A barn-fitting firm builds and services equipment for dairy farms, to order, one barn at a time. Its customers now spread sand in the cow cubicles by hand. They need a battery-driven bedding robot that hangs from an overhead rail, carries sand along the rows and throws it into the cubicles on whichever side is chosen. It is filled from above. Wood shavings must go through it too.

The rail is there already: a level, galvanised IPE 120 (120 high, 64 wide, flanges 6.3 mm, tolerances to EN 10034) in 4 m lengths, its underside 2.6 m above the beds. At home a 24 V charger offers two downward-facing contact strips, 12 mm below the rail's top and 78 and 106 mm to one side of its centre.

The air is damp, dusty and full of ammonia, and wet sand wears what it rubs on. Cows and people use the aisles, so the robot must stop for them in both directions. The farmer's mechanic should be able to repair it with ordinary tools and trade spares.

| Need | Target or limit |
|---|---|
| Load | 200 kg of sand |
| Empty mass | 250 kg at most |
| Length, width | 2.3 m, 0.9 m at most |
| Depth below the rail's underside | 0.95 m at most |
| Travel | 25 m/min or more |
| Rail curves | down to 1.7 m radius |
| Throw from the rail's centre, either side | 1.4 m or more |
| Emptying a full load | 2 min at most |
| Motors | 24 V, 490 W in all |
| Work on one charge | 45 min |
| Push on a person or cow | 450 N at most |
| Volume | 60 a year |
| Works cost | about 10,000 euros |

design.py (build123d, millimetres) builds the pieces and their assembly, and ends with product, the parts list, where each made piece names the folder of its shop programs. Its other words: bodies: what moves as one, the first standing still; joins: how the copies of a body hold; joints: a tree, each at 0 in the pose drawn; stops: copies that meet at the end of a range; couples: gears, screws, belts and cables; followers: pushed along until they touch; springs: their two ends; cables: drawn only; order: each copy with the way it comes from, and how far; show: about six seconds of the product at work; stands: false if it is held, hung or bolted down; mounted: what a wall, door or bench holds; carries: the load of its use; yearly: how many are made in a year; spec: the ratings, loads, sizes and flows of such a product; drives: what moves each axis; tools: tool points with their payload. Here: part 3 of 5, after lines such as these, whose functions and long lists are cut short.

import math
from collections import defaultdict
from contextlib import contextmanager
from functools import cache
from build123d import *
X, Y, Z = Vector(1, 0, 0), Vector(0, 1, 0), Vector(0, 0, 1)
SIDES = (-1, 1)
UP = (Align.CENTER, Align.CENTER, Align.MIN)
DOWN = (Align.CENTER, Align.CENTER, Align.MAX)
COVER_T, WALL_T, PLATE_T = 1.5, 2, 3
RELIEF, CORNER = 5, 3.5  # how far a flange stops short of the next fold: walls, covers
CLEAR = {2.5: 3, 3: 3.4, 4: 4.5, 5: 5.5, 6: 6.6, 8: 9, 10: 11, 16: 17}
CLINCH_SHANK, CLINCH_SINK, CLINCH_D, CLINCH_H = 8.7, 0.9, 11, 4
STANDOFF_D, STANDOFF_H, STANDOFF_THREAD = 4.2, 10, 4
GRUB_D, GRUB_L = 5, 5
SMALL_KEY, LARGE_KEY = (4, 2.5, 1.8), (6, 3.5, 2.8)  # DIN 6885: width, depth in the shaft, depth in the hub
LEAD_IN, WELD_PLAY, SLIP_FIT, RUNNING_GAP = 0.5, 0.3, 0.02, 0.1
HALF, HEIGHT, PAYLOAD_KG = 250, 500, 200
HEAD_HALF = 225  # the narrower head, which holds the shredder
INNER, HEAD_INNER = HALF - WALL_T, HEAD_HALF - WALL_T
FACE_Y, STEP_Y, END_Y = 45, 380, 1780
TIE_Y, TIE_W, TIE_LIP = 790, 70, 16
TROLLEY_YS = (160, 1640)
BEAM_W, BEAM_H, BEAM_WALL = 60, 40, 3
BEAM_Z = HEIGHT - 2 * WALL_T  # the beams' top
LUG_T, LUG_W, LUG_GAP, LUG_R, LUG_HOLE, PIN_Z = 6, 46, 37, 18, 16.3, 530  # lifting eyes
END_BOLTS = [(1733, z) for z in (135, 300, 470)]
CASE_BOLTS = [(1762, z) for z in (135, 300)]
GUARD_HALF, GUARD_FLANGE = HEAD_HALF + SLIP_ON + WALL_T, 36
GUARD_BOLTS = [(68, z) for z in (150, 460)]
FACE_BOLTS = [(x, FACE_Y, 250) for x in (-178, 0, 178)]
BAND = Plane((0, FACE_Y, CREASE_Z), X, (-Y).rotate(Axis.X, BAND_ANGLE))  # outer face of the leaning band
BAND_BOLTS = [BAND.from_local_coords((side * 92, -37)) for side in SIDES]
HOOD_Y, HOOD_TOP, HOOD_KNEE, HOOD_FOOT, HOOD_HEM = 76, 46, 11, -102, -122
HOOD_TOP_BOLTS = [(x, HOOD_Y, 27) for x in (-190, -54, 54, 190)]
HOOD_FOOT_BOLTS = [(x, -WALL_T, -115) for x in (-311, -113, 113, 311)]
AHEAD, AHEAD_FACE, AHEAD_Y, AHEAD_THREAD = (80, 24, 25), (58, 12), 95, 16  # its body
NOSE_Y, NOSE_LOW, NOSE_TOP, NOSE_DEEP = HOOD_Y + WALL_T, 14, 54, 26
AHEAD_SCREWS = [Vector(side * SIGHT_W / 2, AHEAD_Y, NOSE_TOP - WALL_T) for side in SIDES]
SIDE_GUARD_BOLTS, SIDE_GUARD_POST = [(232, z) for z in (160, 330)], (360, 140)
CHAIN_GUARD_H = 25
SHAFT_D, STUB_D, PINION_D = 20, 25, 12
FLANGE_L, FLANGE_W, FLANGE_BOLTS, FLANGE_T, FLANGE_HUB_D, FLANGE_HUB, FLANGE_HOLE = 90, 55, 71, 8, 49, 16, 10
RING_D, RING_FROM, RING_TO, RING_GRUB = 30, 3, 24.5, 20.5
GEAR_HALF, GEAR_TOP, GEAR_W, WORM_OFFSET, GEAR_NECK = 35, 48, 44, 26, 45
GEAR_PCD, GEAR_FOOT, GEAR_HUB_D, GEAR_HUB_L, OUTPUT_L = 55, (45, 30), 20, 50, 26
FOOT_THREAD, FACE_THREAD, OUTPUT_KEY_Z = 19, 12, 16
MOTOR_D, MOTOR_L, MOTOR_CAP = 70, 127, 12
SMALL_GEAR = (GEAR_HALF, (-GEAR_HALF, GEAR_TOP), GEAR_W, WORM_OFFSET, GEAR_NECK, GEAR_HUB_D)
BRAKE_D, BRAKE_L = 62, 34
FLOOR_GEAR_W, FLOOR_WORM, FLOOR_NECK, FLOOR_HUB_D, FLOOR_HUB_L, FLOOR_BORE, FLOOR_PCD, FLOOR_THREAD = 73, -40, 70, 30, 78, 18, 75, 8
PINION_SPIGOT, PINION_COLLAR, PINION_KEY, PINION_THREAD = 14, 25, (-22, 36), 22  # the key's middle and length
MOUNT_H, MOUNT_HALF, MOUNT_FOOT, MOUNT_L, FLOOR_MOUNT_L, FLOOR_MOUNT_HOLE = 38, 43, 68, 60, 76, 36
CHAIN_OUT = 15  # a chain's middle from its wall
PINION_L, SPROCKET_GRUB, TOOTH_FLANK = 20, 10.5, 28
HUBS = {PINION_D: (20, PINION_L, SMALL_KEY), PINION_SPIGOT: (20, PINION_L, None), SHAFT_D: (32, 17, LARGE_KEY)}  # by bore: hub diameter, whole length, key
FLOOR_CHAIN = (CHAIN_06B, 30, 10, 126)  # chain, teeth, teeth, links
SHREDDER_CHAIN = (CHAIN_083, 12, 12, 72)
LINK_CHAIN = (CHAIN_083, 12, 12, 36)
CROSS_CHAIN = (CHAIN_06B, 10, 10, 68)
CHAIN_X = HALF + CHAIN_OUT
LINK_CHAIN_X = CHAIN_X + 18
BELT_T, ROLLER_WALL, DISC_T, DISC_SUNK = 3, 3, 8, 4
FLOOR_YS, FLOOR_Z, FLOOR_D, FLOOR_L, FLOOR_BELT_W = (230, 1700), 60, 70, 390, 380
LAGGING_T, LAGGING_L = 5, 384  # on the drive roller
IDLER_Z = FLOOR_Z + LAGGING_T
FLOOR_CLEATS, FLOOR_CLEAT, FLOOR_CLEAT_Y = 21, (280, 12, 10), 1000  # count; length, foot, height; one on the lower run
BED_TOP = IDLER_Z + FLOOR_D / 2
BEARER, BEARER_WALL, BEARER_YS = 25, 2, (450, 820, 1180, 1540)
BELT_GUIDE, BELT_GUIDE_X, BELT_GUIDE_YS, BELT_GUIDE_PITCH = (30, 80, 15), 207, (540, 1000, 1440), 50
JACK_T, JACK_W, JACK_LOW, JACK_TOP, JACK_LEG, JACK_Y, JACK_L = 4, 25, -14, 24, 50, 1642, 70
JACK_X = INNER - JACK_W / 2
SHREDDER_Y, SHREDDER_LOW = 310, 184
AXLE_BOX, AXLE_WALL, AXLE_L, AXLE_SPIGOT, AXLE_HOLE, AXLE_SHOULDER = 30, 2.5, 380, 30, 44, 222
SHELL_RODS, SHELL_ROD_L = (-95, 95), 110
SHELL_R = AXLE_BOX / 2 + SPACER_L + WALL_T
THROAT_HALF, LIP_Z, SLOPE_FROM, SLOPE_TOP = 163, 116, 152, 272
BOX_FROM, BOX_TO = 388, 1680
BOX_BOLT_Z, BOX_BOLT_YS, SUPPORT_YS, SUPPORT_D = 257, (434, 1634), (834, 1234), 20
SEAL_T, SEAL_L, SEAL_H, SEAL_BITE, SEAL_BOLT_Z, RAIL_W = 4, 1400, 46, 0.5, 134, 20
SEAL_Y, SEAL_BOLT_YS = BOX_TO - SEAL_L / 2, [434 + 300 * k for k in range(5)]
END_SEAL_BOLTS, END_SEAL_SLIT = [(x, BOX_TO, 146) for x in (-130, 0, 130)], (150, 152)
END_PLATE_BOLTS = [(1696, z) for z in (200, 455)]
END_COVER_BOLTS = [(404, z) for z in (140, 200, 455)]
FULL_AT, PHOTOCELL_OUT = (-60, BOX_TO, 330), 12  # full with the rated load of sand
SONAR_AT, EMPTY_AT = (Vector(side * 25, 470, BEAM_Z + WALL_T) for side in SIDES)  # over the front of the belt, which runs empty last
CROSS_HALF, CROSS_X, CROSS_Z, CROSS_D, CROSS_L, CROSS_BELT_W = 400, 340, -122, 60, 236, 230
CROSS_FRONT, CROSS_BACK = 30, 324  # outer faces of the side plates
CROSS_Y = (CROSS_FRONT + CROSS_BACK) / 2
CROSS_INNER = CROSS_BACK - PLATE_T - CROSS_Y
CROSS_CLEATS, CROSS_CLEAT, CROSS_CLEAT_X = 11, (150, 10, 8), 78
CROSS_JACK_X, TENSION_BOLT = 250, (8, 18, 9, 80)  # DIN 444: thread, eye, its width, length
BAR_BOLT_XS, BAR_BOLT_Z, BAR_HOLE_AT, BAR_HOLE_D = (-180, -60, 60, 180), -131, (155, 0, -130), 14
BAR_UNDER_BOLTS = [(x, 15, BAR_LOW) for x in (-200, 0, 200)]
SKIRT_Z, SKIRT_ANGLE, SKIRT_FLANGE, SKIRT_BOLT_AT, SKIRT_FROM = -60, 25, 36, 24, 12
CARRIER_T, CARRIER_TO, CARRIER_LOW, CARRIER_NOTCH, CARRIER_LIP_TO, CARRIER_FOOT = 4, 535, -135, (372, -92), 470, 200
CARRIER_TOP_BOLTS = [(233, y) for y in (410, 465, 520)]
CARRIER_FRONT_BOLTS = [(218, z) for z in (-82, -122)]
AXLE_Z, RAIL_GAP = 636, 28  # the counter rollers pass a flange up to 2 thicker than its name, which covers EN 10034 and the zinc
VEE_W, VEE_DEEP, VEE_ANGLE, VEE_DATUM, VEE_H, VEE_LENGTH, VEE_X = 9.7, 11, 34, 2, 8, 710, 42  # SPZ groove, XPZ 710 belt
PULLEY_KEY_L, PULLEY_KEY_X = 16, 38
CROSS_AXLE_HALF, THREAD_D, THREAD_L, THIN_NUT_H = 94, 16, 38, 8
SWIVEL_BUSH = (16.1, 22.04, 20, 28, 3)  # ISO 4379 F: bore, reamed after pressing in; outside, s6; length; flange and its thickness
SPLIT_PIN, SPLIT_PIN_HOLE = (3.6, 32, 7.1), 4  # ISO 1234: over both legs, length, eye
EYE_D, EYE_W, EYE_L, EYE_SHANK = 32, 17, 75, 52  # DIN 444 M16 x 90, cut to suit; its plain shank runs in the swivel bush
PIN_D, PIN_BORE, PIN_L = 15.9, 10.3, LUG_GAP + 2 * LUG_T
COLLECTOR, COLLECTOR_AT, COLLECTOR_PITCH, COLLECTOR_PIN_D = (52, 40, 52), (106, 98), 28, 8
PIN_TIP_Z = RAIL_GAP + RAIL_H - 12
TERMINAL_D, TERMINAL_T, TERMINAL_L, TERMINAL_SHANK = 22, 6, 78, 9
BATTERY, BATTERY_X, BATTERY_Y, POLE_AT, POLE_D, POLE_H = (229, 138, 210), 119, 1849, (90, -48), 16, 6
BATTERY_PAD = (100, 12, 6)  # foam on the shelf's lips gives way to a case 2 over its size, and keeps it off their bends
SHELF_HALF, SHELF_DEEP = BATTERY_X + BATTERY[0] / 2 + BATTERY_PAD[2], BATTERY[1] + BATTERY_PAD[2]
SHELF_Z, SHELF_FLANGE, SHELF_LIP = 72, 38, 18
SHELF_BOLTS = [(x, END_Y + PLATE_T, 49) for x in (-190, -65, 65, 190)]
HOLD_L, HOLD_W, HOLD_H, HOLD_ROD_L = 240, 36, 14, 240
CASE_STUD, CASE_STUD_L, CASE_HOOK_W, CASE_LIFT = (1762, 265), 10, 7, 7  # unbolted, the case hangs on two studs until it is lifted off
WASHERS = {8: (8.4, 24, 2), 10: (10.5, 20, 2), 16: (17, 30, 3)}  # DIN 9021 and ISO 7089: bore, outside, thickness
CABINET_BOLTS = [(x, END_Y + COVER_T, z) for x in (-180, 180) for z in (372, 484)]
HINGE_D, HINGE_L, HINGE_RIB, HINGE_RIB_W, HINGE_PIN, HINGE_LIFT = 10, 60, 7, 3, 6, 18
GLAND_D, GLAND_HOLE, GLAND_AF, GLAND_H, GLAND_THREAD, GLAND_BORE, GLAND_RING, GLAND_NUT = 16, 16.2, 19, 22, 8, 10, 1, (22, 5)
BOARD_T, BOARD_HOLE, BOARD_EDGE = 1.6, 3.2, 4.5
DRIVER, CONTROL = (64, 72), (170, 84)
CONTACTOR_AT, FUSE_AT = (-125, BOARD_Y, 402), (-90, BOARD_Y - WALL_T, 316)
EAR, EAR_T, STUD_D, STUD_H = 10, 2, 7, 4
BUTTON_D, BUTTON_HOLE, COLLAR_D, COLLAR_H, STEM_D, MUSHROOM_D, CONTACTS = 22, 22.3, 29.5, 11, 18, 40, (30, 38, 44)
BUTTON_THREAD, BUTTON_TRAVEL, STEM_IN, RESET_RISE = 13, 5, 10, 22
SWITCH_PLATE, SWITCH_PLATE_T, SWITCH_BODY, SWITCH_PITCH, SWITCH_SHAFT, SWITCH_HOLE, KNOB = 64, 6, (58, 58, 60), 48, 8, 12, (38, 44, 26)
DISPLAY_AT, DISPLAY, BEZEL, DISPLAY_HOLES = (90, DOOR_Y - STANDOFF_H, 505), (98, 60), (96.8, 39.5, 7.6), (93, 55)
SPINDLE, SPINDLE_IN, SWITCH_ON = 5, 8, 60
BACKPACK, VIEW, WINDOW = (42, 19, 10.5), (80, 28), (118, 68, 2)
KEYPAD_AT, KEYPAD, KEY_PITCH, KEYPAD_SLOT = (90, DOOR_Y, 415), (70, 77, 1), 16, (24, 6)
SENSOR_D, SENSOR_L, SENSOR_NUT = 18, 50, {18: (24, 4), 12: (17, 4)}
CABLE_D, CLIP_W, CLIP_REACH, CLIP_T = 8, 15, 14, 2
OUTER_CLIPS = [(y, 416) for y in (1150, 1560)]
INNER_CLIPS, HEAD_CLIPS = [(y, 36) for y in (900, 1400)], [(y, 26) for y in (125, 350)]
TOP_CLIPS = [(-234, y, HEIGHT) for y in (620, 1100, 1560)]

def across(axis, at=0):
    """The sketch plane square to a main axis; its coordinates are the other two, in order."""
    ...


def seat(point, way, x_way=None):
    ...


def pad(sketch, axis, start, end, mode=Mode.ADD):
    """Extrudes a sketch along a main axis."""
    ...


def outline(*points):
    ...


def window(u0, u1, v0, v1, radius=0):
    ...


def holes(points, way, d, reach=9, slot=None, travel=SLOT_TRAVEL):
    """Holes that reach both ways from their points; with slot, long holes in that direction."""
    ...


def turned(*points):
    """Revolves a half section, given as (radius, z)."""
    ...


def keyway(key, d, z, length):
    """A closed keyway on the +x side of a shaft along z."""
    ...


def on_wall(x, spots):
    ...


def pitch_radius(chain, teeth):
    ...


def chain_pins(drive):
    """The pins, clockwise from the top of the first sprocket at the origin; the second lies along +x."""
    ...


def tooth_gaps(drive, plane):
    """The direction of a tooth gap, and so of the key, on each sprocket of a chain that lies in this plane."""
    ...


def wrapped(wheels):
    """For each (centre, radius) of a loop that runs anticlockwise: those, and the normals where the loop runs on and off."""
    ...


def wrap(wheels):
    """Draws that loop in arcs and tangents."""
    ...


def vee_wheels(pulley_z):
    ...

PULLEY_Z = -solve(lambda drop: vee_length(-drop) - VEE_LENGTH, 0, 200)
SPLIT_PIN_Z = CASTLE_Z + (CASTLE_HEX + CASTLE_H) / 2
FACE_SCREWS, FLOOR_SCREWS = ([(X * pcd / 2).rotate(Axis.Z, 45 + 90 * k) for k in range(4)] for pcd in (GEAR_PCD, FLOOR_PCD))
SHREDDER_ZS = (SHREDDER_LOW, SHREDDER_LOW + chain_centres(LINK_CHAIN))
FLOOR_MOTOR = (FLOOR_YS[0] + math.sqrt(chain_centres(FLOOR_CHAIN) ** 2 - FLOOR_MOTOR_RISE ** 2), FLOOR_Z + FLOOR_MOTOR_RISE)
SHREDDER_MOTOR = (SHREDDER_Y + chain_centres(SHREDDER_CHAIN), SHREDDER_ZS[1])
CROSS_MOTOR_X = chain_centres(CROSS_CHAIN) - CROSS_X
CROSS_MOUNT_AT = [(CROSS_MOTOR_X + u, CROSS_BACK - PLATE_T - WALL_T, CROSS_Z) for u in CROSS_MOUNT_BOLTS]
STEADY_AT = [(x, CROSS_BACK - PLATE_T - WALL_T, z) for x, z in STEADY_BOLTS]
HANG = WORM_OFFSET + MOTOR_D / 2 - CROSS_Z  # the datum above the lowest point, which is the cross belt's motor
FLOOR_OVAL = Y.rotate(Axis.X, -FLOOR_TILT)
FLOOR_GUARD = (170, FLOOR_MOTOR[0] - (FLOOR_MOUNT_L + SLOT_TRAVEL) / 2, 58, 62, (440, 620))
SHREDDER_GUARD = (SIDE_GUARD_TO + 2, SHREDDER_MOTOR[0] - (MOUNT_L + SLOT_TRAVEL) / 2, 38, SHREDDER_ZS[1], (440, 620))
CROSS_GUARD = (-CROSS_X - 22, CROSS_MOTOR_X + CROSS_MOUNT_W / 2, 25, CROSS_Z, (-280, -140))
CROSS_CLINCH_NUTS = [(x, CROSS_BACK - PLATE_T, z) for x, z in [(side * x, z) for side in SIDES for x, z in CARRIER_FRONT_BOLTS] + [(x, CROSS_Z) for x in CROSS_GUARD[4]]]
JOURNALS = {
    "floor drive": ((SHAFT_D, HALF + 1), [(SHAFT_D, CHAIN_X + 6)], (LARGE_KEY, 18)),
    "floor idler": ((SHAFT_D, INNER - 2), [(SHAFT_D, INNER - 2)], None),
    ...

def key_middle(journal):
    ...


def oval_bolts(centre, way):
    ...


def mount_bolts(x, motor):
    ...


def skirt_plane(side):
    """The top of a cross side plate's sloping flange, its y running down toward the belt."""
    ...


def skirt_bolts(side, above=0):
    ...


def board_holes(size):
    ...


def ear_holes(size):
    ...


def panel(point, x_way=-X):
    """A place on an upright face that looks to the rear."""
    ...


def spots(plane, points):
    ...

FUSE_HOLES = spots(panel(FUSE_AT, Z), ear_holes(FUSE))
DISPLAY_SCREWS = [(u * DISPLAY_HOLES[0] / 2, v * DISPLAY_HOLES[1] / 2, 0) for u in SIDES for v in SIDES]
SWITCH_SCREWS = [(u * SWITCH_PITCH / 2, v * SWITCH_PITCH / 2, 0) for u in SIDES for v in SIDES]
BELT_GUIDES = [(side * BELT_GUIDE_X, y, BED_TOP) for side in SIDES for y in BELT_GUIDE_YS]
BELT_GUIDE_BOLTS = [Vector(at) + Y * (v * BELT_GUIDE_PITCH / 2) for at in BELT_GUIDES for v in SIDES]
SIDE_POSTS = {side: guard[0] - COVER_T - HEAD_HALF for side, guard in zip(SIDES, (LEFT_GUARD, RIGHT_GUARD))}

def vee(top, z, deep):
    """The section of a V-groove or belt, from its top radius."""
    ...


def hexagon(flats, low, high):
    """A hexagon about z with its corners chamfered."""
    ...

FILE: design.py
def make_flange_bearing():
    end = (FLANGE_L - FLANGE_BOLTS) / 2
    with BuildPart() as housing:
        with BuildSketch():
            for side in SIDES:
                with BuildLine():
                    wrap([(Vector(0, 0), FLANGE_W / 2), (Vector(side * FLANGE_BOLTS / 2, 0), end)])
                make_face()
        extrude(amount=FLANGE_T)
        Cylinder(FLANGE_HUB_D / 2, FLANGE_HUB, align=UP)
        chamfer(housing.edges().sort_by(Axis.Z)[-1], 1)
        Hole((RING_D + RUNNING_GAP) / 2)
        with GridLocations(FLANGE_BOLTS, 0, 2, 1):
            Hole(FLANGE_HOLE / 2)
    return housing.part


def make_flange_bearing_ring():
    with BuildPart() as ring:
        turned((SHAFT_D / 2, RING_FROM), (RING_D / 2, RING_FROM), (RING_D / 2, RING_TO), (SHAFT_D / 2, RING_TO))
        holes([(-RING_D / 2, 0, RING_GRUB)], X, GRUB_D)
    return ring.part


def make_gearbox(size, screws, way, d, depth):
    half, height, width, worm, neck, hub = size
    with BuildPart() as gearbox:
        pad(window(-half, half, *height, 6), "z", -width, 0)
        with Locations(seat((0, worm, -width / 2), -X)):  # the motor flange
            with Locations((0, 0, neck)):
                Cylinder(GEAR_W / 2 - 2, neck, align=DOWN)
                Cylinder(MOTOR_D / 2, RELIEF, align=DOWN)
        Hole((hub + RUNNING_GAP) / 2)
        holes(screws, way, d, reach=depth)
    return gearbox.part


@cache
def make_motor(size=SMALL_GEAR):
    _, _, width, worm, neck, _ = size
    with BuildPart() as motor:
        with Locations(seat((-neck, worm, -width / 2), -X)):
            Cylinder(MOTOR_D / 2, MOTOR_L, align=UP)
        chamfer(motor.edges().filter_by(GeomType.CIRCLE), 1)
    return motor.part


@cache
def make_motor_cap(size=SMALL_GEAR):
    _, _, width, worm, neck, _ = size
    with BuildPart() as cap:
        with Locations(seat((-neck - MOTOR_L, worm, -width / 2), -X)):
            Cylinder(MOTOR_D / 2, MOTOR_CAP, align=UP)
        fillet(cap.edges().sort_by(Axis.X)[0], PLATE_T)
    return cap.part


@cache
def make_gear_output():
    with BuildPart() as shaft:
        Cylinder(GEAR_HUB_D / 2, GEAR_W, align=DOWN)
        Cylinder(PINION_D / 2, OUTPUT_L, align=UP)
        chamfer(shaft.edges().sort_by(Axis.Z)[-1], LEAD_IN)
        keyway(SMALL_KEY, PINION_D, OUTPUT_KEY_Z, PULLEY_KEY_L)
    return shaft.part


def make_hollow_output(d, length, bore, key):
    with BuildPart() as shaft:
        Cylinder(d / 2, length)
        Hole(bore / 2)
        pad(window(0, bore / 2 + key[2], -key[0] / 2, key[0] / 2), "z", -length, length, Mode.SUBTRACT)
    return shaft.part


def make_travel_brake():
    """On the motor's second shaft end: springs apply it, and its coil holds it off."""
    with BuildPart() as brake:
        with Locations(seat((-GEAR_NECK - MOTOR_L - MOTOR_CAP, WORM_OFFSET, -GEAR_W / 2), -X)):
            Cylinder(BRAKE_D / 2, BRAKE_L, align=UP)
        fillet(brake.edges().sort_by(Axis.X)[0], PLATE_T)
    return brake.part


def make_sprocket(chain, teeth, bore):
    """ISO 606 teeth centred on z = 0, the hub along +z; a tooth gap and the keyway point along +x."""
    pitch, roller, *_, width = chain
    r, (hub, length, key) = pitch_radius(chain, teeth), HUBS[bore]
    root = 0.53 * roller
    flank = Vector(0, root).rotate(Axis.Z, TOOTH_FLANK), Vector(pitch, root).rotate(Axis.Z, TOOTH_FLANK)
    with BuildPart() as sprocket:
        with BuildSketch(across("z", -width / 2)):
            Circle(r + 0.28 * roller)
            with PolarLocations(r, teeth):
                Circle(root, mode=Mode.SUBTRACT)
                Polygon(*[(p.X, -p.Y) for p in flank], *[(p.X, p.Y) for p in flank[::-1]], align=None, mode=Mode.SUBTRACT)
        extrude(amount=width)
        with Locations((0, 0, -width / 2)):
            Cylinder(hub / 2, length, align=UP)
        Hole(bore / 2)
        if key:
            pad(window(0, bore / 2 + key[2], -key[0] / 2, key[0] / 2), "z", -length, length, Mode.SUBTRACT)
            holes([(-hub / 2, 0, SPROCKET_GRUB)], X, GRUB_D)
    return sprocket.part


def make_chain(drive):
    pitch, roller, inside, t, height, pin, _ = drive[0]
    over = inside / 2 + t + RUNNING_GAP
    with BuildPart() as inner:
        with BuildSketch(across("z", inside / 2), across("z", -inside / 2 - t)):
            SlotCenterToCenter(pitch, height)
        extrude(amount=t)
        with GridLocations(pitch, 0, 2, 1):
            Cylinder(roller / 2, inside)
            Hole((pin + RUNNING_GAP) / 2)
    with BuildPart() as outer:
        with BuildSketch(across("z", over), across("z", -over - t)):
            SlotCenterToCenter(pitch, height)
        extrude(amount=t)
        with GridLocations(pitch, 0, 2, 1):
            Cylinder(pin / 2, 2 * over)
    pins = chain_pins(drive)
    links = [(inner, outer)[k % 2].part.solid().moved(seat((p + q) / 2, Z, q - p)) for k, (p, q) in enumerate(zip(pins, pins[1:] + pins[:1]))]
    return Part(Compound(links).wrapped)


def cleated_belt(rollers, width, count, cleat, first):
    """Round two rollers, each (centre, radius), its width along z; the first cleat lies this far along the lower run."""
    length, foot, height = cleat
    outside = [(centre, r + BELT_T) for centre, r in rollers]
    centre, r, _, down = wrapped(outside)[0]
    with BuildPart() as belt:
        with BuildSketch():
            with BuildLine() as back:
                wrap(outside)
            make_face()
            with BuildLine():
                wrap(rollers)
            make_face(mode=Mode.SUBTRACT)
        extrude(amount=width / 2, both=True)
        path = back.wire()
        start = path.param_at_point(centre + down * r + Z.cross(down) * first)
        feet = [(start + k / count) % 1 for k in range(count)]
        with BuildSketch():
            with Locations(*[seat(path @ u, Z, (path % u).cross(Z)) for u in feet]):
                Polygon((-1, -foot / 2), (height, -foot / 4), (height, foot / 4), (-1, foot / 2), align=None)
        extrude(amount=length / 2, both=True)
    return belt.part


def make_floor_belt():
    rollers = [(Vector(), FLOOR_D / 2 + LAGGING_T), (Vector(FLOOR_YS[1] - FLOOR_YS[0], IDLER_Z - FLOOR_Z), FLOOR_D / 2)]
    return cleated_belt(rollers, FLOOR_BELT_W, FLOOR_CLEATS, FLOOR_CLEAT, FLOOR_CLEAT_Y - FLOOR_YS[0])


def make_cross_belt():
    return cleated_belt([(X * x, CROSS_D / 2) for x in (0, 2 * CROSS_X)], CROSS_BELT_W, CROSS_CLEATS, CROSS_CLEAT, CROSS_X + CROSS_CLEAT_X)


def make_v_belt():
    centre, r, on, _ = wrapped(vee_wheels(PULLEY_Z))[0]
    with BuildPart() as belt:
        with BuildLine() as datum:
            wrap(vee_wheels(PULLEY_Z))
        sweep(Plane(centre + on * r, on, Z.cross(on)) * outline(*vee(VEE_DATUM, 0, VEE_H)), datum.wire())
    return belt.part


def make_eyebolt(d, eye, width, length):
    with BuildPart() as bolt:
        Cylinder(eye / 2, width, rotation=(0, 90, 0))
        Cylinder(d / 2, length, align=UP)
        chamfer(bolt.edges().sort_by(Axis.Z)[-1], 1)
        holes([(0, 0, 0)], X, d, reach=width)
    return bolt.part


def make_swivel_eyebolt():
    with BuildPart() as bolt:
        add(make_eyebolt(THREAD_D, EYE_D, EYE_W, EYE_L))
        holes([Z * (AXLE_Z + SPLIT_PIN_Z - PIN_Z)], X, SPLIT_PIN_HOLE)
    return bolt.part


def make_swivel_bush():
    """The underside of its flange lies on z = 0."""
    bore, d, length, flange, t = SWIVEL_BUSH
    with BuildPart() as bush:
        Cylinder(d / 2, length - t, align=DOWN)
        Cylinder(flange / 2, t, align=UP)
        Hole(bore / 2)
        rims = bush.edges().filter_by(GeomType.CIRCLE).group_by(Axis.Z)
        chamfer(rims[0] + rims[-1], LEAD_IN)
    return bush.part


def make_wire_terminal():
    """A flat eye with a swaged shank along +x, flush with its underside."""
    with BuildPart() as terminal:
        Cylinder(TERMINAL_D / 2, TERMINAL_T, align=UP)
        pad(window(0, TERMINAL_D, -TERMINAL_SHANK / 2, TERMINAL_SHANK / 2), "z", 0, TERMINAL_T)
        pad(window(-TERMINAL_SHANK / 2, TERMINAL_SHANK / 2, 0, TERMINAL_SHANK, 4), "x", TERMINAL_D, TERMINAL_L)
        Hole(PIN_BORE / 2)
    return terminal.part


def make_sensor(d):
    """A threaded barrel that looks along +z from z = 0."""
    with BuildPart() as sensor:
        Cylinder(d / 2, SENSOR_L, align=DOWN)
        chamfer(sensor.edges().filter_by(GeomType.CIRCLE), 1)
    return sensor.part


def make_obstacle_sensor():
    (w, deep, h), (face_w, face_h) = AHEAD, AHEAD_FACE
    low = NOSE_TOP - WALL_T - h
    with BuildPart() as sensor:
        pad(window(-w / 2, w / 2, AHEAD_Y - deep / 2, AHEAD_Y + deep / 2, 2), "z", low, low + h)
        pad(window(-face_w / 2, face_w / 2, low, low + face_h, 2), "y", HOOD_Y, AHEAD_Y)
        holes(AHEAD_SCREWS, Z, 4, reach=AHEAD_THREAD)
    return sensor.part


def make_charge_contact():
    with BuildPart() as block:
        Box(*COLLECTOR, align=UP)
        fillet(block.edges().filter_by(Axis.Z), PLATE_T)
        with GridLocations(COLLECTOR_PITCH, 0, 2, 1):
            Hole(CLEAR[6] / 2)
    return block.part


def make_charge_pin():
    with BuildPart() as pin:
        Cylinder(COLLECTOR_PIN_D / 2, PIN_TIP_Z - COLLECTOR_AT[1] - COLLECTOR[1] / 2, align=UP)
        fillet(pin.edges().sort_by(Axis.Z)[-1], PLATE_T)
    return pin.part


def make_battery():
    with BuildPart() as battery:
        Box(*BATTERY, align=UP)
        fillet(battery.edges(), RELIEF)
        with Locations(*[(side * POLE_AT[0], POLE_AT[1], BATTERY[2]) for side in SIDES]):
            Cylinder(POLE_D / 2, POLE_H, align=UP)
    return battery.part


def make_battery_pad():
    with BuildPart() as tape:
        Box(*BATTERY_PAD, align=UP)
    return tape.part


def make_switchgear(size):
    """A contactor, relay, terminal block or fuse holder: two ears, and terminals in pairs."""
    with BuildPart() as unit:
        Box(*size[:3], align=UP)
        fillet(unit.edges().filter_by(Axis.Z), 2)
        Box(size[0] / 2, size[1] + 2 * EAR, EAR_T, align=UP)
        holes(ear_holes(size), Z, CLEAR[3])
        with Locations((0, 0, size[2])):
            with GridLocations(size[0] / 2, size[1] / size[3], 2, size[3]):
                Cylinder(STUD_D / 2, STUD_H, align=UP)
    return unit.part


def make_button_collar():
    with BuildPart() as collar:
        Cylinder(COLLAR_D / 2, COLLAR_H, align=UP)
        chamfer(collar.edges().sort_by(Axis.Z)[-1], 1)
        Cylinder(BUTTON_D / 2, BUTTON_THREAD, align=DOWN)
        holes([Z * COLLAR_H], Z, STEM_D + RUNNING_GAP, reach=STEM_IN + BUTTON_TRAVEL)
    return collar.part


def make_button_head(rise, d):
    with BuildPart() as head:
        with Locations((0, 0, rise)):
            Cylinder(d / 2, (rise - COLLAR_H) / 2, align=DOWN)
            fillet(head.edges().sort_by(Axis.Z)[-1], (rise - COLLAR_H) / 3)
            Cylinder(STEM_D / 2, rise - COLLAR_H + STEM_IN, align=DOWN)
    return head.part


def make_contact_block():
    with BuildPart() as block:
        Cylinder(COLLAR_D / 2, BUTTON_THREAD, align=UP)
        pad(window(-CONTACTS[0] / 2, CONTACTS[0] / 2, -CONTACTS[1] / 2, CONTACTS[1] / 2, 2), "z", BUTTON_THREAD, CONTACTS[2])
        holes([(0, 0, 0)], Z, BUTTON_D, reach=BUTTON_THREAD)
    return block.part


def make_switch_plate():
    with BuildPart() as plate:
        Box(SWITCH_PLATE, SWITCH_PLATE, SWITCH_PLATE_T, align=UP)
        fillet(plate.edges().filter_by(Axis.Z), PLATE_T)
        Hole((SWITCH_SHAFT + RUNNING_GAP) / 2)
        holes(SWITCH_SCREWS, Z, CLEAR[4])
    return plate.part


def make_switch_body():
    with BuildPart() as body:
        Box(*SWITCH_BODY, align=UP)
        fillet(body.edges().filter_by(Axis.Z), PLATE_T)
        holes([(0, 0, 0)], Z, SWITCH_SHAFT + RUNNING_GAP, reach=SPINDLE_IN + RUNNING_GAP)
        holes(SWITCH_SCREWS, Z, 4, reach=FACE_THREAD)
    return body.part


def make_switch_knob():
    with BuildPart() as knob:
        Cylinder(KNOB[0] / 2, SWITCH_PLATE_T, align=UP)
        with BuildSketch():
            SlotOverall(KNOB[1], KNOB[1] / 4)
        extrude(amount=KNOB[2])
        Cylinder(SWITCH_SHAFT / 2, SWITCH_PLATE_T, align=DOWN)
        Box(SPINDLE, SPINDLE, 2 * SWITCH_PLATE_T, mode=Mode.SUBTRACT)
    return knob.part


def make_switch_spindle():
    with BuildPart() as spindle:
        Cylinder(SWITCH_SHAFT / 2, SPINDLE_IN, align=UP)
        Box(SPINDLE, SPINDLE, COVER_T + 2 * SWITCH_PLATE_T, align=DOWN)
    return spindle.part


def make_display():
    with BuildPart() as display:
        Box(*DISPLAY, BOARD_T, align=DOWN)
        Box(*BEZEL, align=UP)
        Box(*BACKPACK, align=DOWN)
        holes(DISPLAY_SCREWS, Z, CLEAR[2.5])
    return display.part


def make_keypad():
    with BuildPart() as keypad:
        Box(*KEYPAD, align=UP)
        with Locations((0, 0, KEYPAD[2])):
            with GridLocations(KEY_PITCH, KEY_PITCH, 4, 4):
                Box(KEY_PITCH - 4, KEY_PITCH - 4, LEAD_IN, align=UP)
    return keypad.part


def make_hinge_half(side):
    """A barrel with its welding rib along +x: the lower half has the pin, the upper the socket."""
    with BuildPart() as half:
        with BuildSketch():
            Circle(HINGE_D / 2)
            Rectangle(HINGE_RIB, HINGE_RIB_W, align=(Align.MIN, Align.CENTER))
        extrude(amount=side * HINGE_L / 2)
        if side < 0:
            Cylinder(HINGE_PIN / 2, HINGE_LIFT, align=UP)
            chamfer(half.edges().sort_by(Axis.Z)[-1], 1)
        else:
            holes([(0, 0, 0)], Z, HINGE_PIN + 2 * RUNNING_GAP, reach=HINGE_LIFT + 2)
    return half.part


def make_gland():
    with BuildPart() as gland:
        Cylinder(GLAND_AF / 2 - 1, GLAND_H, align=UP)
        chamfer(gland.edges().sort_by(Axis.Z)[-1], 2.5)
        add(hexagon(GLAND_AF, 0, GLAND_NUT[1]))
        add(hexagon(GLAND_AF, GLAND_THREAD, 2 * GLAND_THREAD))
        Cylinder(GLAND_D / 2, GLAND_THREAD, align=DOWN)
        Hole(GLAND_BORE / 2)
    return gland.part


def make_cable_clip(d):
    """The screw at the origin, the cable along y."""
    r = d / 2 + CLIP_T
    with BuildPart() as clip:
        pad(window(-CLIP_W / 2, CLIP_REACH, -CLIP_W / 2, CLIP_W / 2), "z", 0, CLIP_T)
        with Locations(seat((CLIP_REACH, 0, r), Y)):
            Cylinder(r, CLIP_W)
            Hole(d / 2)
        Hole(CLEAR[6] / 2)
    return clip.part


# ---------------------------------------------------------------- circuit boards

def bare_board(size):
    with BuildPart() as board:
        Box(*size, BOARD_T, align=UP)
        holes(board_holes(size), Z, BOARD_HOLE)
    return board.part


def make_control_board():
    return bare_board(CONTROL)


def make_motor_driver():
    return bare_board(DRIVER)


# ---------------------------------------------------------------- fitting

PLACES, BODIES, STEPS = defaultdict(list), defaultdict(list), [[]]
JOINS, JOINTS, STOPS, COUPLES, FOLLOWERS, SPRINGS, CABLES = [], [], [], [], [], [], []
DATUM = Location()


def listed(vector):
    return [round(v, 5) for v in Vector(vector)]


def world(point):
    return listed(Vector(point) + Z * HANG)


def place(piece, location=DATUM, body="hopper"):
    PLACES[piece].append(Pos(0, 0, HANG) * location)
    BODIES[body].append(f"{piece}-{len(PLACES[piece])}")
    return BODIES[body][-1]


def put(copies, *moves, **words):
    """A step of the assembly; the moves lead from the copies' place outward."""
    if len(moves) == 1:
        words |= {"from": listed(moves[0].normalized()), "travel": round(moves[0].length, 1)}
    elif moves:
        words["path"] = [listed(move) for move in moves]
    STEPS[-1].append({"put": copies, **words})
    return copies


def fit(piece, locations, *moves, body="hopper"):
    return put([place(piece, location, body) for location in locations], *moves)


def join(how, copies, *others):
    JOINS.extend([copy, other, how] for copy in copies for other in others)
    return copies


@contextmanager
def group(name, *moves, **words):
    """What is built on the bench, and then goes in as one."""
    STEPS.append([])
    yield
    steps = STEPS.pop()
    STEPS[-1].append({"group": name, "steps": steps})
    put([f"@{name}"], *moves, **words)


def joint(name, kind, on, at, axis, moves=None, **words):
    JOINTS.append({"name": name, "type": kind, "on": on, "moves": moves or name, "at": world(at), "axis": listed(axis), **words})


def hand(side):
    return "Right" if side > 0 else "Left"


def fasten(piece, points, way, travel, body="hopper"):
    return fit(piece, [seat(p, way) for p in points], way * travel, body=body)


def bolt(d, length, points, way, grip=0, body="hopper", held=()):
    """Bolts whose heads bear at the points and face this way. With grip, a lock nut lies that far behind each; where room
    is short, it is brought in first by the moves in held. Bolts without a lock nut go in with threadlocker."""
    nuts = [seat(Vector(p) - way * grip, -way) for p in points]
    if held:
        fit(f"Lock nut M{d}", nuts, *held, body=body)
    fasten(f"Bolt M{d}x{length}", points, way, length + 1, body)
    if grip and not held:
        fit(f"Lock nut M{d}", nuts, way * (grip - length - 1), body=body)


def bolt_bearing(points, way, grip, *held):
    """Flanged heads and serrated nuts, which bridge a bearing's wide holes and its slots."""
    nuts = [seat(p - way * grip, -way) for p in points]
    if held:
        fit("Flange nut M8", nuts, *held)
    fasten("Flange bolt M8x25", points, way, 26)
    if not held:
        fit("Flange nut M8", nuts, way * (grip - 26))


def clinch(sheet, points, way):
    join("press", fasten("Clinch nut M6", points, way, CLINCH_H), *sheet)


def standoffs(sheet, d, tops, way):
    """Pressed in from the sheet's far face, so that they rise this way."""
    join("press", fit(f"Standoff M{d}", [seat(p - way * STANDOFF_H, way) for p in tops], way * -(STANDOFF_H + 1)), *sheet)


def set_screw(centre, way, shaft_d, body):
    fasten("Set screw M5x5", [centre + way * (shaft_d / 2 + GRUB_L)], way, 2 * GRUB_L, body)


def fit_key(key, length, middle, axis, way, shaft_d, body):
    fit(f"Key {key[0]}x{length}", [seat(middle + way * (shaft_d / 2 - key[1]), way, axis)], way * key[0], body=body)


def fit_sprocket(piece, centre, hub_way, key_way, bore, move, body):
    fit(piece, [seat(centre, hub_way, key_way)], move, body=body)
    set_screw(centre + hub_way * SPROCKET_GRUB, -key_way, bore, body)


def fit_flange_bearing(centre, way, oval, grub_way, move, body):
    put([place("Flange bearing", seat(centre, way, oval)), place("Flange bearing ring", seat(centre, way, -grub_way), body)], move)
    set_screw(centre + way * RING_GRUB, grub_way, SHAFT_D, body)


def fit_sensor(piece, d, point, way, t, stands_out, body="hopper", away=()):
    """Through a sheet of thickness t whose front lies at the point, between two nuts."""
    fit(piece, [seat(Vector(point) + way * stands_out, way)], way * -(stands_out + t + 1), body=body)
    fit(f"Sensor nut M{d}", [seat(point, way)], way * (2 * stands_out), *away, body=body)
    fasten(f"Sensor nut M{d}", [Vector(point) - way * t], -way, SENSOR_L - stands_out, body)


def fit_gearmotor(drive, face, output, body, output_body, *options):
    put([place(f"{drive} {part}", face, body) for part in ("gearbox", "motor", "motor cap", *options)] + [place(f"{drive} gear output", output, output_body)])


def fit_chain_motor(drive, foot, out, motor_way, key_way, mount, mount_way, pinion, nuts=()):
    """A gearmotor on its mount with its pinion, for a wall that faces out at foot."""
    face, body = Plane(foot + out * MOUNT_H, -motor_way, -out), f"{drive.lower()} gear"
    with group(f"{drive.lower()} drive", out * 100):
        fit_gearmotor(drive, face.location, seat(face.origin, -out, key_way), "hopper", body)
        if nuts:
            with group(f"{drive.lower()} mount", out * -80):
                clinch(fit(mount, [seat(foot, out, mount_way)]), nuts, out)
        else:
            fit(mount, [seat(foot, out, mount_way)], out * -80)
        fasten("Cap screw M5x12", spots(face.offset(PLATE_T), FACE_SCREWS), -out, 50)
        fit_key(SMALL_KEY, PULLEY_KEY_L, face.origin - out * OUTPUT_KEY_Z, out, key_way, PINION_D, body)
        fit_sprocket(pinion, foot + out * CHAIN_OUT, out, key_way, PINION_D, out * -50, body)
    joint(body, "hinge", "hopper", face.origin + out * (GEAR_W / 2), out)


def fit_floor_motor(key_way):
    """The pinion is welded to its shaft, which is keyed into the hollow output and drawn against its collar."""
    foot, body = Vector(HALF, *FLOOR_MOTOR), "floor gear"
    face = Plane(foot + X * MOUNT_H, -Z, -X)
    middle = face.origin + X * (FLOOR_GEAR_W / 2)
    with group("floor drive", X * 100):
        fit_gearmotor("Floor", face.location, seat(middle, -X, key_way), "hopper", body)
        fit("Floor motor mount", [seat(foot, X, Y)], X * -80)
        fasten("Cap screw M6x10", spots(face.offset(PLATE_T), FLOOR_SCREWS), -X, 50)
        with group("floor pinion", X * -130):
            shaft = fit("Pinion shaft", [seat(face.origin, -X, key_way)], body=body)
            join("weld", fit("Floor pinion", [seat(foot + X * CHAIN_OUT, X, key_way)], X * -30, body=body), *shaft)
            fit_key(LARGE_KEY, PINION_KEY[1], face.origin - X * PINION_KEY[0], X, key_way, FLOOR_BORE, body)
        fasten("Washer M8", [middle + X * (FLOOR_HUB_L / 2)], X, 20, body)
        bolt(8, 20, [middle + X * (FLOOR_HUB_L / 2 + WASHERS[8][2])], X, body=body)
    joint(body, "hinge", "hopper", middle, X)


def bolt_mount(side, motor):
    """From outside, through the slots in the mount's feet."""
    for row, way in enumerate(SIDES):
        fit("Bolt M6x12", [seat(p, X * side) for p in mount_bolts(side * (HALF + PLATE_T), motor)[row::2]], X * (side * 13), Z * (way * 200))


def chain_plane(first, second, normal):
    return Plane(first, Vector(second) - Vector(first), normal)


def fit_chain(piece, plane, follows, drive, between):
    chain, = put([place(piece, plane.location)], in_place="opened")
    COUPLES.append({"follows": follows, "drive": drive, "between": between, "belt": chain})


def weld_roller(kind, length, centre, axis, shaft, key_way, body):
    """One shaft runs right through, and turned discs centre it in the tube's bored ends."""
    tube, = fit(f"{kind} roller tube", [seat(centre, axis)], body=body)
    discs = [fasten(f"{kind} roller disc", [centre + axis * (side * (length / 2 - DISC_SUNK))], axis * side, 20, body)[0] for side in SIDES]
    join("weld", discs, tube, *fit(shaft, [seat(centre, axis, key_way)], axis * (1.5 * length), body=body))
    joint(body, "hinge", "hopper", centre, axis)
    return tube


FLOOR_PLANE = chain_plane((CHAIN_X, FLOOR_YS[0], FLOOR_Z), (CHAIN_X, *FLOOR_MOTOR), X)
SHREDDER_PLANE = chain_plane((-CHAIN_X, SHREDDER_Y, SHREDDER_ZS[1]), (-CHAIN_X, *SHREDDER_MOTOR), X)
LINK_PLANE = chain_plane(*[(-LINK_CHAIN_X, SHREDDER_Y, z) for z in SHREDDER_ZS[::-1]], X)
CROSS_PLANE = chain_plane(*[(x, CROSS_BACK + CHAIN_OUT, CROSS_Z) for x in (-CROSS_X, CROSS_MOTOR_X)], -Y)

def weld_hopper():
    walls = ["Right wall-1", "Left wall-1"]

    def wall(side, *moves):
        motor, (_, _, _, z, posts) = (FLOOR_MOTOR, FLOOR_GUARD) if side > 0 else (SHREDDER_MOTOR, SHREDDER_GUARD)
        with group(f"{hand(side).lower()} wall", *moves):
            sheet = fit(f"{hand(side)} wall", [DATUM])
            join("weld", fit("Bearing doubler", [seat(X * min(side * HEAD_INNER, side * (HEAD_INNER - PLATE_T)), X, Y)], X * (side * -40)), *sheet)
            clinch(sheet, on_wall(side * HEAD_INNER, [*GUARD_BOLTS, *SIDE_GUARD_BOLTS, SIDE_GUARD_POST]), X * -side)
            clinch(sheet, mount_bolts(side * INNER, motor) + [(side * INNER, y, z) for y in posts], X * -side)
            clinch(sheet, [(side * x, y, WALL_T) for x, y in CARRIER_TOP_BOLTS], Z)
            join("press", fit("Case stud", [seat((side * INNER, *CASE_STUD), X * side)], X * (side * -20)), *sheet)

    wall(1)
    bearers = join("weld", fit("Bed bearer", [Pos(0, y, BED_TOP - PLATE_T - BEARER / 2) for y in BEARER_YS], X * -60), *walls)
    join("weld", fit("Slider bed", [DATUM], X * -500), *bearers, *walls)
    beams = [join("weld", fit(piece, [Pos(0, y, BEAM_Z - BEAM_H / 2)], X * -500), *walls)[0] for piece, y in zip(("Front beam", "Rear beam"), TROLLEY_YS)]
    with group("nose bar", Y * -100):
        clinch(join("weld", fit("Nose bar", [DATUM]), *walls), [(x, NOSE_Y + WALL_T, z) for x, _, z in HOOD_TOP_BOLTS], Y)
    wall(-1, X * -100)
    join("weld", fit("Bottom tie", [Pos(0, TIE_Y)], Z * -40), *walls)
    roof = join("weld", fit("Head roof", [DATUM], Z * 40), *walls)
    for beam, y in zip(beams, TROLLEY_YS):
        join("weld", fit("Lifting eye", [seat((x, y, PIN_Z), X, Y) for x in (-LUG_GAP / 2 - LUG_T, LUG_GAP / 2)], Z * 40), beam)
    join("weld", fit("Sonar holder", [DATUM], Z * 60), *roof)
    for side, sheet in zip((1, -1), walls):
        join("weld", fit("Tension lug", [Pos(side * JACK_X, JACK_Y, IDLER_Z)], Y * 200), sheet)


def fit_floor_conveyor():
    front, rear = (Vector(0, y, z) for y, z in zip(FLOOR_YS, (FLOOR_Z, IDLER_Z)))
    key_way, pinion_key_way = tooth_gaps(FLOOR_CHAIN, FLOOR_PLANE)
    fit("Belt guide", [Pos(*at) for at in BELT_GUIDES], Z * 40)
    bolt(6, 30, [p + Z * BELT_GUIDE[2] for p in BELT_GUIDE_BOLTS], Z, BELT_GUIDE[2] + PLATE_T)
    with group("floor drive roller", Z * -120):
        tube = weld_roller("Floor", FLOOR_L, front, X, "Floor drive shaft", key_way, "floor belt")
        join("glue", fasten("Roller lagging", [front - X * (LAGGING_L / 2)], X, 500, "floor belt"), tube)
    for side in SIDES:
        fit_flange_bearing(front + X * (side * HEAD_HALF), X * side, FLOOR_OVAL, -Y, X * (side * 60), "floor belt")
        bolt_bearing(oval_bolts(front + X * (side * (HEAD_HALF + FLANGE_T)), FLOOR_OVAL), X * side, FLANGE_T + WALL_T + PLATE_T)
        with group(f"{hand(side).lower()} tensioner", Y * -45, X * (side * -30), Z * -100):
            fit(f"Bolt M8x{JACK_L}", [seat(rear + (side * JACK_X, -FLANGE_HUB_D / 2 - JACK_L, 0), -Y)])
            fit("Nut M8", [seat((side * JACK_X, JACK_Y, IDLER_Z), -Y)], Y * JACK_L)
        fasten("Nut M8", [(side * JACK_X, JACK_Y + JACK_T, IDLER_Z)], Y, JACK_L)
    with group("floor idler", Y * 140):
        weld_roller("Floor", FLOOR_L, rear, X, "Floor idler shaft", Z, "floor idler")
        for side in SIDES:
            fit_flange_bearing(rear + X * (side * INNER), X * -side, Z, Y, X * (side * 40), "floor idler")
    for side in SIDES:
        bolt_bearing(oval_bolts(rear + X * (side * HALF), Z), X * side, FLANGE_T + WALL_T)
    fit_floor_motor(pinion_key_way)
    bolt_mount(1, FLOOR_MOTOR)
    fit("Cable clip", [seat(p, X, -Z) for p in on_wall(-INNER, INNER_CLIPS)], X * 40)
    bolt(6, 16, on_wall(-HALF, INNER_CLIPS), -X, WALL_T + CLIP_T, held=(X * 40, Z * -80))
    fit("Lead clip", [seat(p, X, -Z) for p in on_wall(-HEAD_INNER, HEAD_CLIPS)], X * 40)
    bolt(6, 16, on_wall(-HEAD_HALF, HEAD_CLIPS), -X, WALL_T + CLIP_T)
    fit_chain("Floor belt", Plane(front, Y, X), "floor idler", "floor belt", ["Floor roller tube-2", "Roller lagging-1"])
    fit_key(*JOURNALS["floor drive"][2], front + X * key_middle("floor drive"), X, key_way, SHAFT_D, "floor belt")
    fit_sprocket("Floor sprocket", FLOOR_PLANE.origin, -X, key_way, SHAFT_D, X * 40, "floor belt")
    fit_chain("Floor chain", FLOOR_PLANE, "floor gear", "floor belt", ["Floor pinion-1", "Floor sprocket-1"])


def fit_shredder():
    upper_key_way, pinion_key_way = tooth_gaps(SHREDDER_CHAIN, SHREDDER_PLANE)
    for body, z, key_way in zip(("lower shredder", "shredder"), SHREDDER_ZS, (tooth_gaps(LINK_CHAIN, LINK_PLANE)[1], upper_key_way)):
        centre = Vector(0, SHREDDER_Y, z)
        rods = [centre + X * x for x in SHELL_RODS]
        with group(f"{body} axle", X * -520):
            tube = fit("Shredder tube", [Pos(centre)], body=body)
            for side, piece in zip(SIDES, ("Shredder drive journal", "Shredder journal")):
                join("weld", fit(piece, [seat(centre + X * (side * AXLE_L / 2), X * side, key_way)], X * (side * 40), body=body), *tube)
        for side in SIDES:
            fit_flange_bearing(centre + X * (side * HEAD_HALF), X * side, Y, -Y, X * (side * 80), body)
            bolt_bearing(oval_bolts(centre + X * (side * (HEAD_HALF + FLANGE_T)), Y), X * side, FLANGE_T + WALL_T, Z * 40, Y * -340)
        fasten("Shell rod", [p - Y * (SHELL_ROD_L / 2) for p in rods], -Y, SHELL_ROD_L, body)
        for side in SIDES:
            fasten("Spacer", [p + Y * (side * AXLE_BOX / 2) for p in rods], Y * side, 50, body)
            fit("Half shell", [seat(centre, Z * side, X)], Y * (side * 100), body=body)
            fasten("Lock nut M8", [p + Y * (side * SHELL_R) for p in rods], Y * side, 15, body)
        fit_key(*JOURNALS["shredder drive"][2], centre - X * (AXLE_L / 2 + key_middle("shredder drive")), X, key_way, SHAFT_D, body)
        for x in (CHAIN_X, LINK_CHAIN_X)[body != "shredder":]:
            fit_sprocket("Shredder sprocket", centre - X * x, X, key_way, SHAFT_D, X * -50, body)
        joint(body, "hinge", "hopper", centre, X)
    fit_chain_motor("Shredder", Vector(-HALF, *SHREDDER_MOTOR), -X, Y, pinion_key_way, "Motor mount", Y, "Shredder pinion")
    bolt_mount(-1, SHREDDER_MOTOR)
    fit_chain("Shredder chain", SHREDDER_PLANE, "shredder gear", "shredder", ["Shredder pinion-1", "Shredder sprocket-2"])
    fit_chain("Link chain", LINK_PLANE, "lower shredder", "shredder", ["Shredder sprocket-1", "Shredder sprocket-3"])


def fit_inner_box():
    lip = THROAT_HALF - WALL_T
    for side in SIDES:
        with group(f"{hand(side).lower()} end cover", X * (side * -8), Y * 100, Z * 6, Y * 60, X * (side * -40), Z * 400):
            clinch(fit(f"{hand(side)} end cover", [DATUM]), on_wall(side * (INNER - WALL_T), END_COVER_BOLTS), X * -side)
        bolt(6, 12, on_wall(side * HALF, END_COVER_BOLTS), X * side)
        with group(f"{hand(side).lower()} inner guard", Y * 1520):
            guard = fit("Inner guard", [seat((0, (BOX_FROM + BOX_TO) / 2, 0), Z, X * side)])
            clinch(guard, [(side * THROAT_HALF, y, SEAL_BOLT_Z) for y in SEAL_BOLT_YS], X * side)
            for piece, face, t in (("Side seal", lip, SEAL_T), ("Side clamp rail", lip - SEAL_T, PLATE_T)):
                fit(piece, [seat((min(side * face, side * (face - t)), SEAL_Y, SEAL_BOLT_Z), X, Y)], X * (side * -20))
            bolt(6, 16, [(side * (lip - SEAL_T - PLATE_T), y, SEAL_BOLT_Z) for y in SEAL_BOLT_YS], X * -side)
    fit("Box support", [seat((0, y, BOX_BOLT_Z), X) for y in SUPPORT_YS], Y * 980)
    for side in SIDES:
        bolt(8, 20, [(side * HALF, y, BOX_BOLT_Z) for y in SUPPORT_YS], X * side)
        bolt(6, 16, [(side * HALF, y, BOX_BOLT_Z) for y in BOX_BOLT_YS], X * side, 2 * WALL_T, held=(Vector(side * -50, 60, 0), Z * 280))
    with group("inner end plate", Y * 130):
        fit("Inner end plate", [DATUM])
        fit("End seal", [seat(Vector(END_SEAL_BOLTS[1]) + Y * (WALL_T + SEAL_T), -Y, X)], Y * 40)
        with group("end clamp rail", Y * 40):
            nuts = [Vector(p) + Y * (WALL_T + SEAL_T + PLATE_T) for p in END_SEAL_BOLTS]
            clinch(fit("End clamp rail", [seat(nuts[1], -Y, X)]), nuts, Y)
        bolt(6, 16, END_SEAL_BOLTS, -Y)
        fit_sensor("Photocell", SENSOR_D, FULL_AT, -Y, WALL_T, PHOTOCELL_OUT)
    for side in SIDES:
        bolt(6, 16, on_wall(side * HALF, END_PLATE_BOLTS), X * side, 2 * WALL_T)
        fit("Cable clip", [seat(p, X * side, Z) for p in on_wall(side * HALF, OUTER_CLIPS)], X * (side * 20))
        bolt(6, 16, on_wall(side * (HALF + CLIP_T), OUTER_CLIPS), X * side, WALL_T + CLIP_T, held=(X * (side * -35), Z * 150))
    fit("Cable clip", [Pos(*at) for at in TOP_CLIPS], Z * 20)
    bolt(6, 16, [Vector(at) + Z * CLIP_T for at in TOP_CLIPS], Z, WALL_T + CLIP_T, held=(X * 45, Z * 80))
    for piece, at in (("Ultrasonic sensor", SONAR_AT), ("Photocell", EMPTY_AT)):
        fit_sensor(piece, SENSOR_D, at, -Z, PLATE_T, SENSOR_L / 2, away=(Y * 100, Z * 150))
    with group("end wall", Y * 100):
        wall = fit("End wall", [DATUM])
        clinch(wall, [(x, END_Y - WALL_T, z) for x, _, z in CABINET_BOLTS + SHELF_BOLTS], -Y)
        standoffs(wall, 3, FUSE_HOLES, Y)
        for side in SIDES:
            clinch(wall, on_wall(side * (INNER - WALL_T), END_BOLTS + CASE_BOLTS), X * -side)
    for side in SIDES:
        bolt(6, 12, on_wall(side * HALF, END_BOLTS), X * side)


def fit_cross_side(side, plate):
    """A side plate's bearings and edge strip. An eye bolt moves each idler bearing, to tension and to track the belt."""
    plane, out, (_, _, eye_w, length) = skirt_plane(side), Y * side, TENSION_BOLT
    drive, idler = (Vector(u * CROSS_X, CROSS_Y, CROSS_Z) + out * CROSS_INNER for u in SIDES)
    lug, (near, far) = Vector(CROSS_JACK_X, idler.Y, CROSS_Z) - out * (JACK_W / 2), oval_bolts(idler, X)
    join("weld", fit("Tension lug", [seat(lug, Z, -Y)], out * -40), *plate)
    with group(f"cross tensioner {len(PLACES['Tension bolt']) + 1}", X * 200):
        fit("Tension bolt", [seat(near - out * (FLANGE_T + eye_w / 2), -X, Y)])
        fit("Nut M8", [seat(lug + X * JACK_T, X)], X * -length)
    fasten("Nut M8", [lug], -X, length)
    for centre, body, u in zip((drive, idler), ("cross belt", "cross idler"), SIDES):
        fit_flange_bearing(centre, -out, X, -Z, X * (u * 120), body)
    bolt_bearing([p + out * PLATE_T for p in (*oval_bolts(drive, X), far)], out, FLANGE_T + PLATE_T)
    bolt(8, 30, [near - out * (FLANGE_T + eye_w)], -out)
    fasten("Flange nut M8", [near + out * PLATE_T], out, 20)
    clinch(plate, skirt_bolts(side, -PLATE_T), -plane.z_dir)
    for piece, above in (("Edge strip", 0), ("Edge clamp rail", SEAL_T)):
        fit(piece, [plane.location * Pos(0, SKIRT_BOLT_AT, above)], plane.z_dir * 30)
    bolt(6, 16, skirt_bolts(side, SEAL_T + PLATE_T), plane.z_dir)


def fit_chain_guard(piece, guard, wall_point, out, along, *moves):
    origin = Vector(wall_point) + Z * guard[3]
    posts = [origin + along * u for u in guard[4]]
    fasten("Guard post", posts, out, 40)
    fit(piece, [seat(origin, out, along)], *moves, out * 60)
    bolt(6, 35, [p + out * CHAIN_GUARD_H for p in posts], out)


def fit_cross_conveyor():
    key_way, pinion_key_way = tooth_gaps(CROSS_CHAIN, CROSS_PLANE)
    rollers = {"cross belt": Vector(-CROSS_X, CROSS_Y, CROSS_Z), "cross idler": Vector(CROSS_X, CROSS_Y, CROSS_Z)}
    with group("cross conveyor", Z * -60):
        plate = fit("Cross side plate", [DATUM])
        clinch(plate, CROSS_CLINCH_NUTS, -Y)
        fit_cross_side(1, plate)
        fit("Cross bed", [DATUM], Y * -100)
        bolt(8, 20, [(x, CROSS_BACK, BAR_BOLT_Z) for x in BAR_BOLT_XS], Y, PLATE_T + WALL_T)
        for (body, centre), shaft in zip(rollers.items(), ("Cross drive shaft", "Cross idler shaft")):
            with group(f"{body} roller", Y * -330):
                weld_roller("Cross", CROSS_L, centre, Y, shaft, key_way, body)
        mount_nuts, steady_nuts = ([Vector(p) + Y * (WALL_T + 2 * PLATE_T) for p in points] for points in (CROSS_MOUNT_AT, STEADY_AT))
        fit_chain_motor("Cross", Vector(CROSS_MOTOR_X, CROSS_BACK, CROSS_Z), Y, X, pinion_key_way, "Cross motor mount", X, "Pinion 06B", mount_nuts)
        with group("motor steady", X * 40, Z * -100):
            clinch(fit("Motor steady", [DATUM]), steady_nuts, Y)
        bolt(6, 16, CROSS_MOUNT_AT + STEADY_AT, -Y)
        fit("Cross belt", [seat(rollers["cross belt"], -Y, X)], Y * -280)
        COUPLES.append({"follows": "cross idler", "drive": "cross belt", "between": ["Cross roller tube-2", "Cross roller tube-1"], "belt": "Cross belt-1"})
        with group("loose side piece", Y * -80):
            plate = fit("Loose side piece", [DATUM])
            clinch(plate, [Vector(p) + Z * (WALL_T + PLATE_T) for p in BAR_UNDER_BOLTS], Z)
            fit_cross_side(-1, plate)
        fasten("Spacer", [(x, CROSS_FRONT, BAR_BOLT_Z) for x in BAR_BOLT_XS], -Y, 40)
        with group("front bar", Y * -50):
            clinch(fit("Front bar", [DATUM]), [(x, WALL_T, z) for x, _, z in HOOD_FOOT_BOLTS], Y)
        bolt(8, 50, [(x, 0, BAR_BOLT_Z) for x in BAR_BOLT_XS], -Y, CROSS_FRONT + PLATE_T + WALL_T)
        bolt(6, 12, BAR_UNDER_BOLTS, -Z)
        for side in SIDES:
            fit(f"{hand(side)} carrier", [DATUM], Y * 60)
            bolt(6, 12, [(side * x, CROSS_BACK + CARRIER_T, z) for x, z in CARRIER_FRONT_BOLTS], Y)
        fit_key(*JOURNALS["cross drive"][2], rollers["cross belt"] + Y * key_middle("cross drive"), Y, key_way, PINION_D, "cross belt")
        fit_sprocket("Pinion 06B", CROSS_PLANE.origin, -Y, key_way, PINION_D, Y * 40, "cross belt")
        fit_chain("Cross chain", CROSS_PLANE, "cross gear", "cross belt", ["Pinion 06B-1", "Pinion 06B-2"])
        fit_chain_guard("Cross chain guard", CROSS_GUARD, Y * CROSS_BACK, Y, X, Y * 4, X * -70, Y * 18, Z * -70)
    bolt(6, 12, [(side * x, y, -CARRIER_T) for side in SIDES for x, y in CARRIER_TOP_BOLTS], -Z)


def fit_guards():
    fit("Obstacle sensor", [DATUM], Y * 35, Z * 60, Y * -120)
    fasten("Pan screw M4x16", [p + Z * WALL_T for p in AHEAD_SCREWS], Z, 20)
    fit("Hood", [DATUM], Y * -100)
    bolt(6, 12, HOOD_TOP_BOLTS + HOOD_FOOT_BOLTS, -Y)
    with group("front guard", Y * -150):
        fit("Front guard", [DATUM])
        fit("Guard tongue", [seat(p - BAND.z_dir * (WALL_T + PLATE_T), BAND.z_dir, X) for p in BAND_BOLTS], BAND.z_dir * -30)
        bolt(6, 16, BAND_BOLTS, BAND.z_dir, WALL_T + PLATE_T)
        fit("Guide plate", [DATUM], Y * 60)
        bolt(6, 16, FACE_BOLTS, -Y, 2 * WALL_T)
    fit_chain_guard("Floor chain guard", FLOOR_GUARD, X * HALF, X, Y, Y * -30)
    fit_chain_guard("Shredder chain guard", SHREDDER_GUARD, X * -HALF, -X, Y)
    for side, length in zip(SIDES, (100, 60)):
        fasten(f"{hand(side)} guard post", [(side * HEAD_HALF, *SIDE_GUARD_POST)], X * side, 60)
        fit(f"{hand(side)} guard", [DATUM], X * (side * 120))
        bolt(6, length, [(side * (HEAD_HALF + SIDE_POSTS[side] + COVER_T), *SIDE_GUARD_POST)], X * side)
        bolt(6, 12, on_wall(side * GUARD_HALF, GUARD_BOLTS) + on_wall(side * (HEAD_HALF + COVER_T), SIDE_GUARD_BOLTS), X * side)


def fit_button(name, piece, at, t):
    """A 22 mm button in a sheet of thickness t that faces the rear."""
    _, head = put([place(f"{piece} collar", seat(at, Y)), place(f"{piece} head", seat(at, Y), name)], Y * 30)
    fit("Start contact" if piece == "Reset button" else "Stop contact", [seat(Vector(at) - Y * t, -Y, Z)], Y * -30)
    joint(name, "slide", "hopper", at, -Y, range=[0, BUTTON_TRAVEL])
    return head


def fit_batteries():
    top, z = SHELF_Z + BATTERY[2], SHELF_Z + SHELF_LIP - BATTERY_PAD[1] / 2
    shelf = fit("Battery shelf", [DATUM], Y * 40)
    bolt(6, 12, SHELF_BOLTS, Y)
    for side in SIDES:
        lips = seat((side * SHELF_HALF, BATTERY_Y, z), X * -side, Y), seat((side * BATTERY_X, END_Y + SHELF_DEEP, z), -Y, X)
        join("glue", fit("Battery pad", lips, Z * 40), *shelf)
    fit("Battery", [Pos(side * BATTERY_X, BATTERY_Y, SHELF_Z) for side in SIDES], Z * (SHELF_LIP + 2), Y * 160)
    fit("Battery clamp", [Pos(0, BATTERY_Y, top)], Y * 110)
    fasten("Battery rod", [(0, BATTERY_Y, (SHELF_Z + top + HOLD_ROD_L) / 2)], Z, HOLD_ROD_L + 10)
    fasten("Lock nut M8", [(0, BATTERY_Y, SHELF_Z - PLATE_T)], -Z, 20)
    fasten("Lock nut M8", [(0, BATTERY_Y, top + WALL_T)], Z, 20)
    fit("Fuse holder", [panel(FUSE_AT, Z).location], Y * 150)
    fasten("Pan screw M3x5", [p + Y * EAR_T for p in FUSE_HOLES], Y, 40)
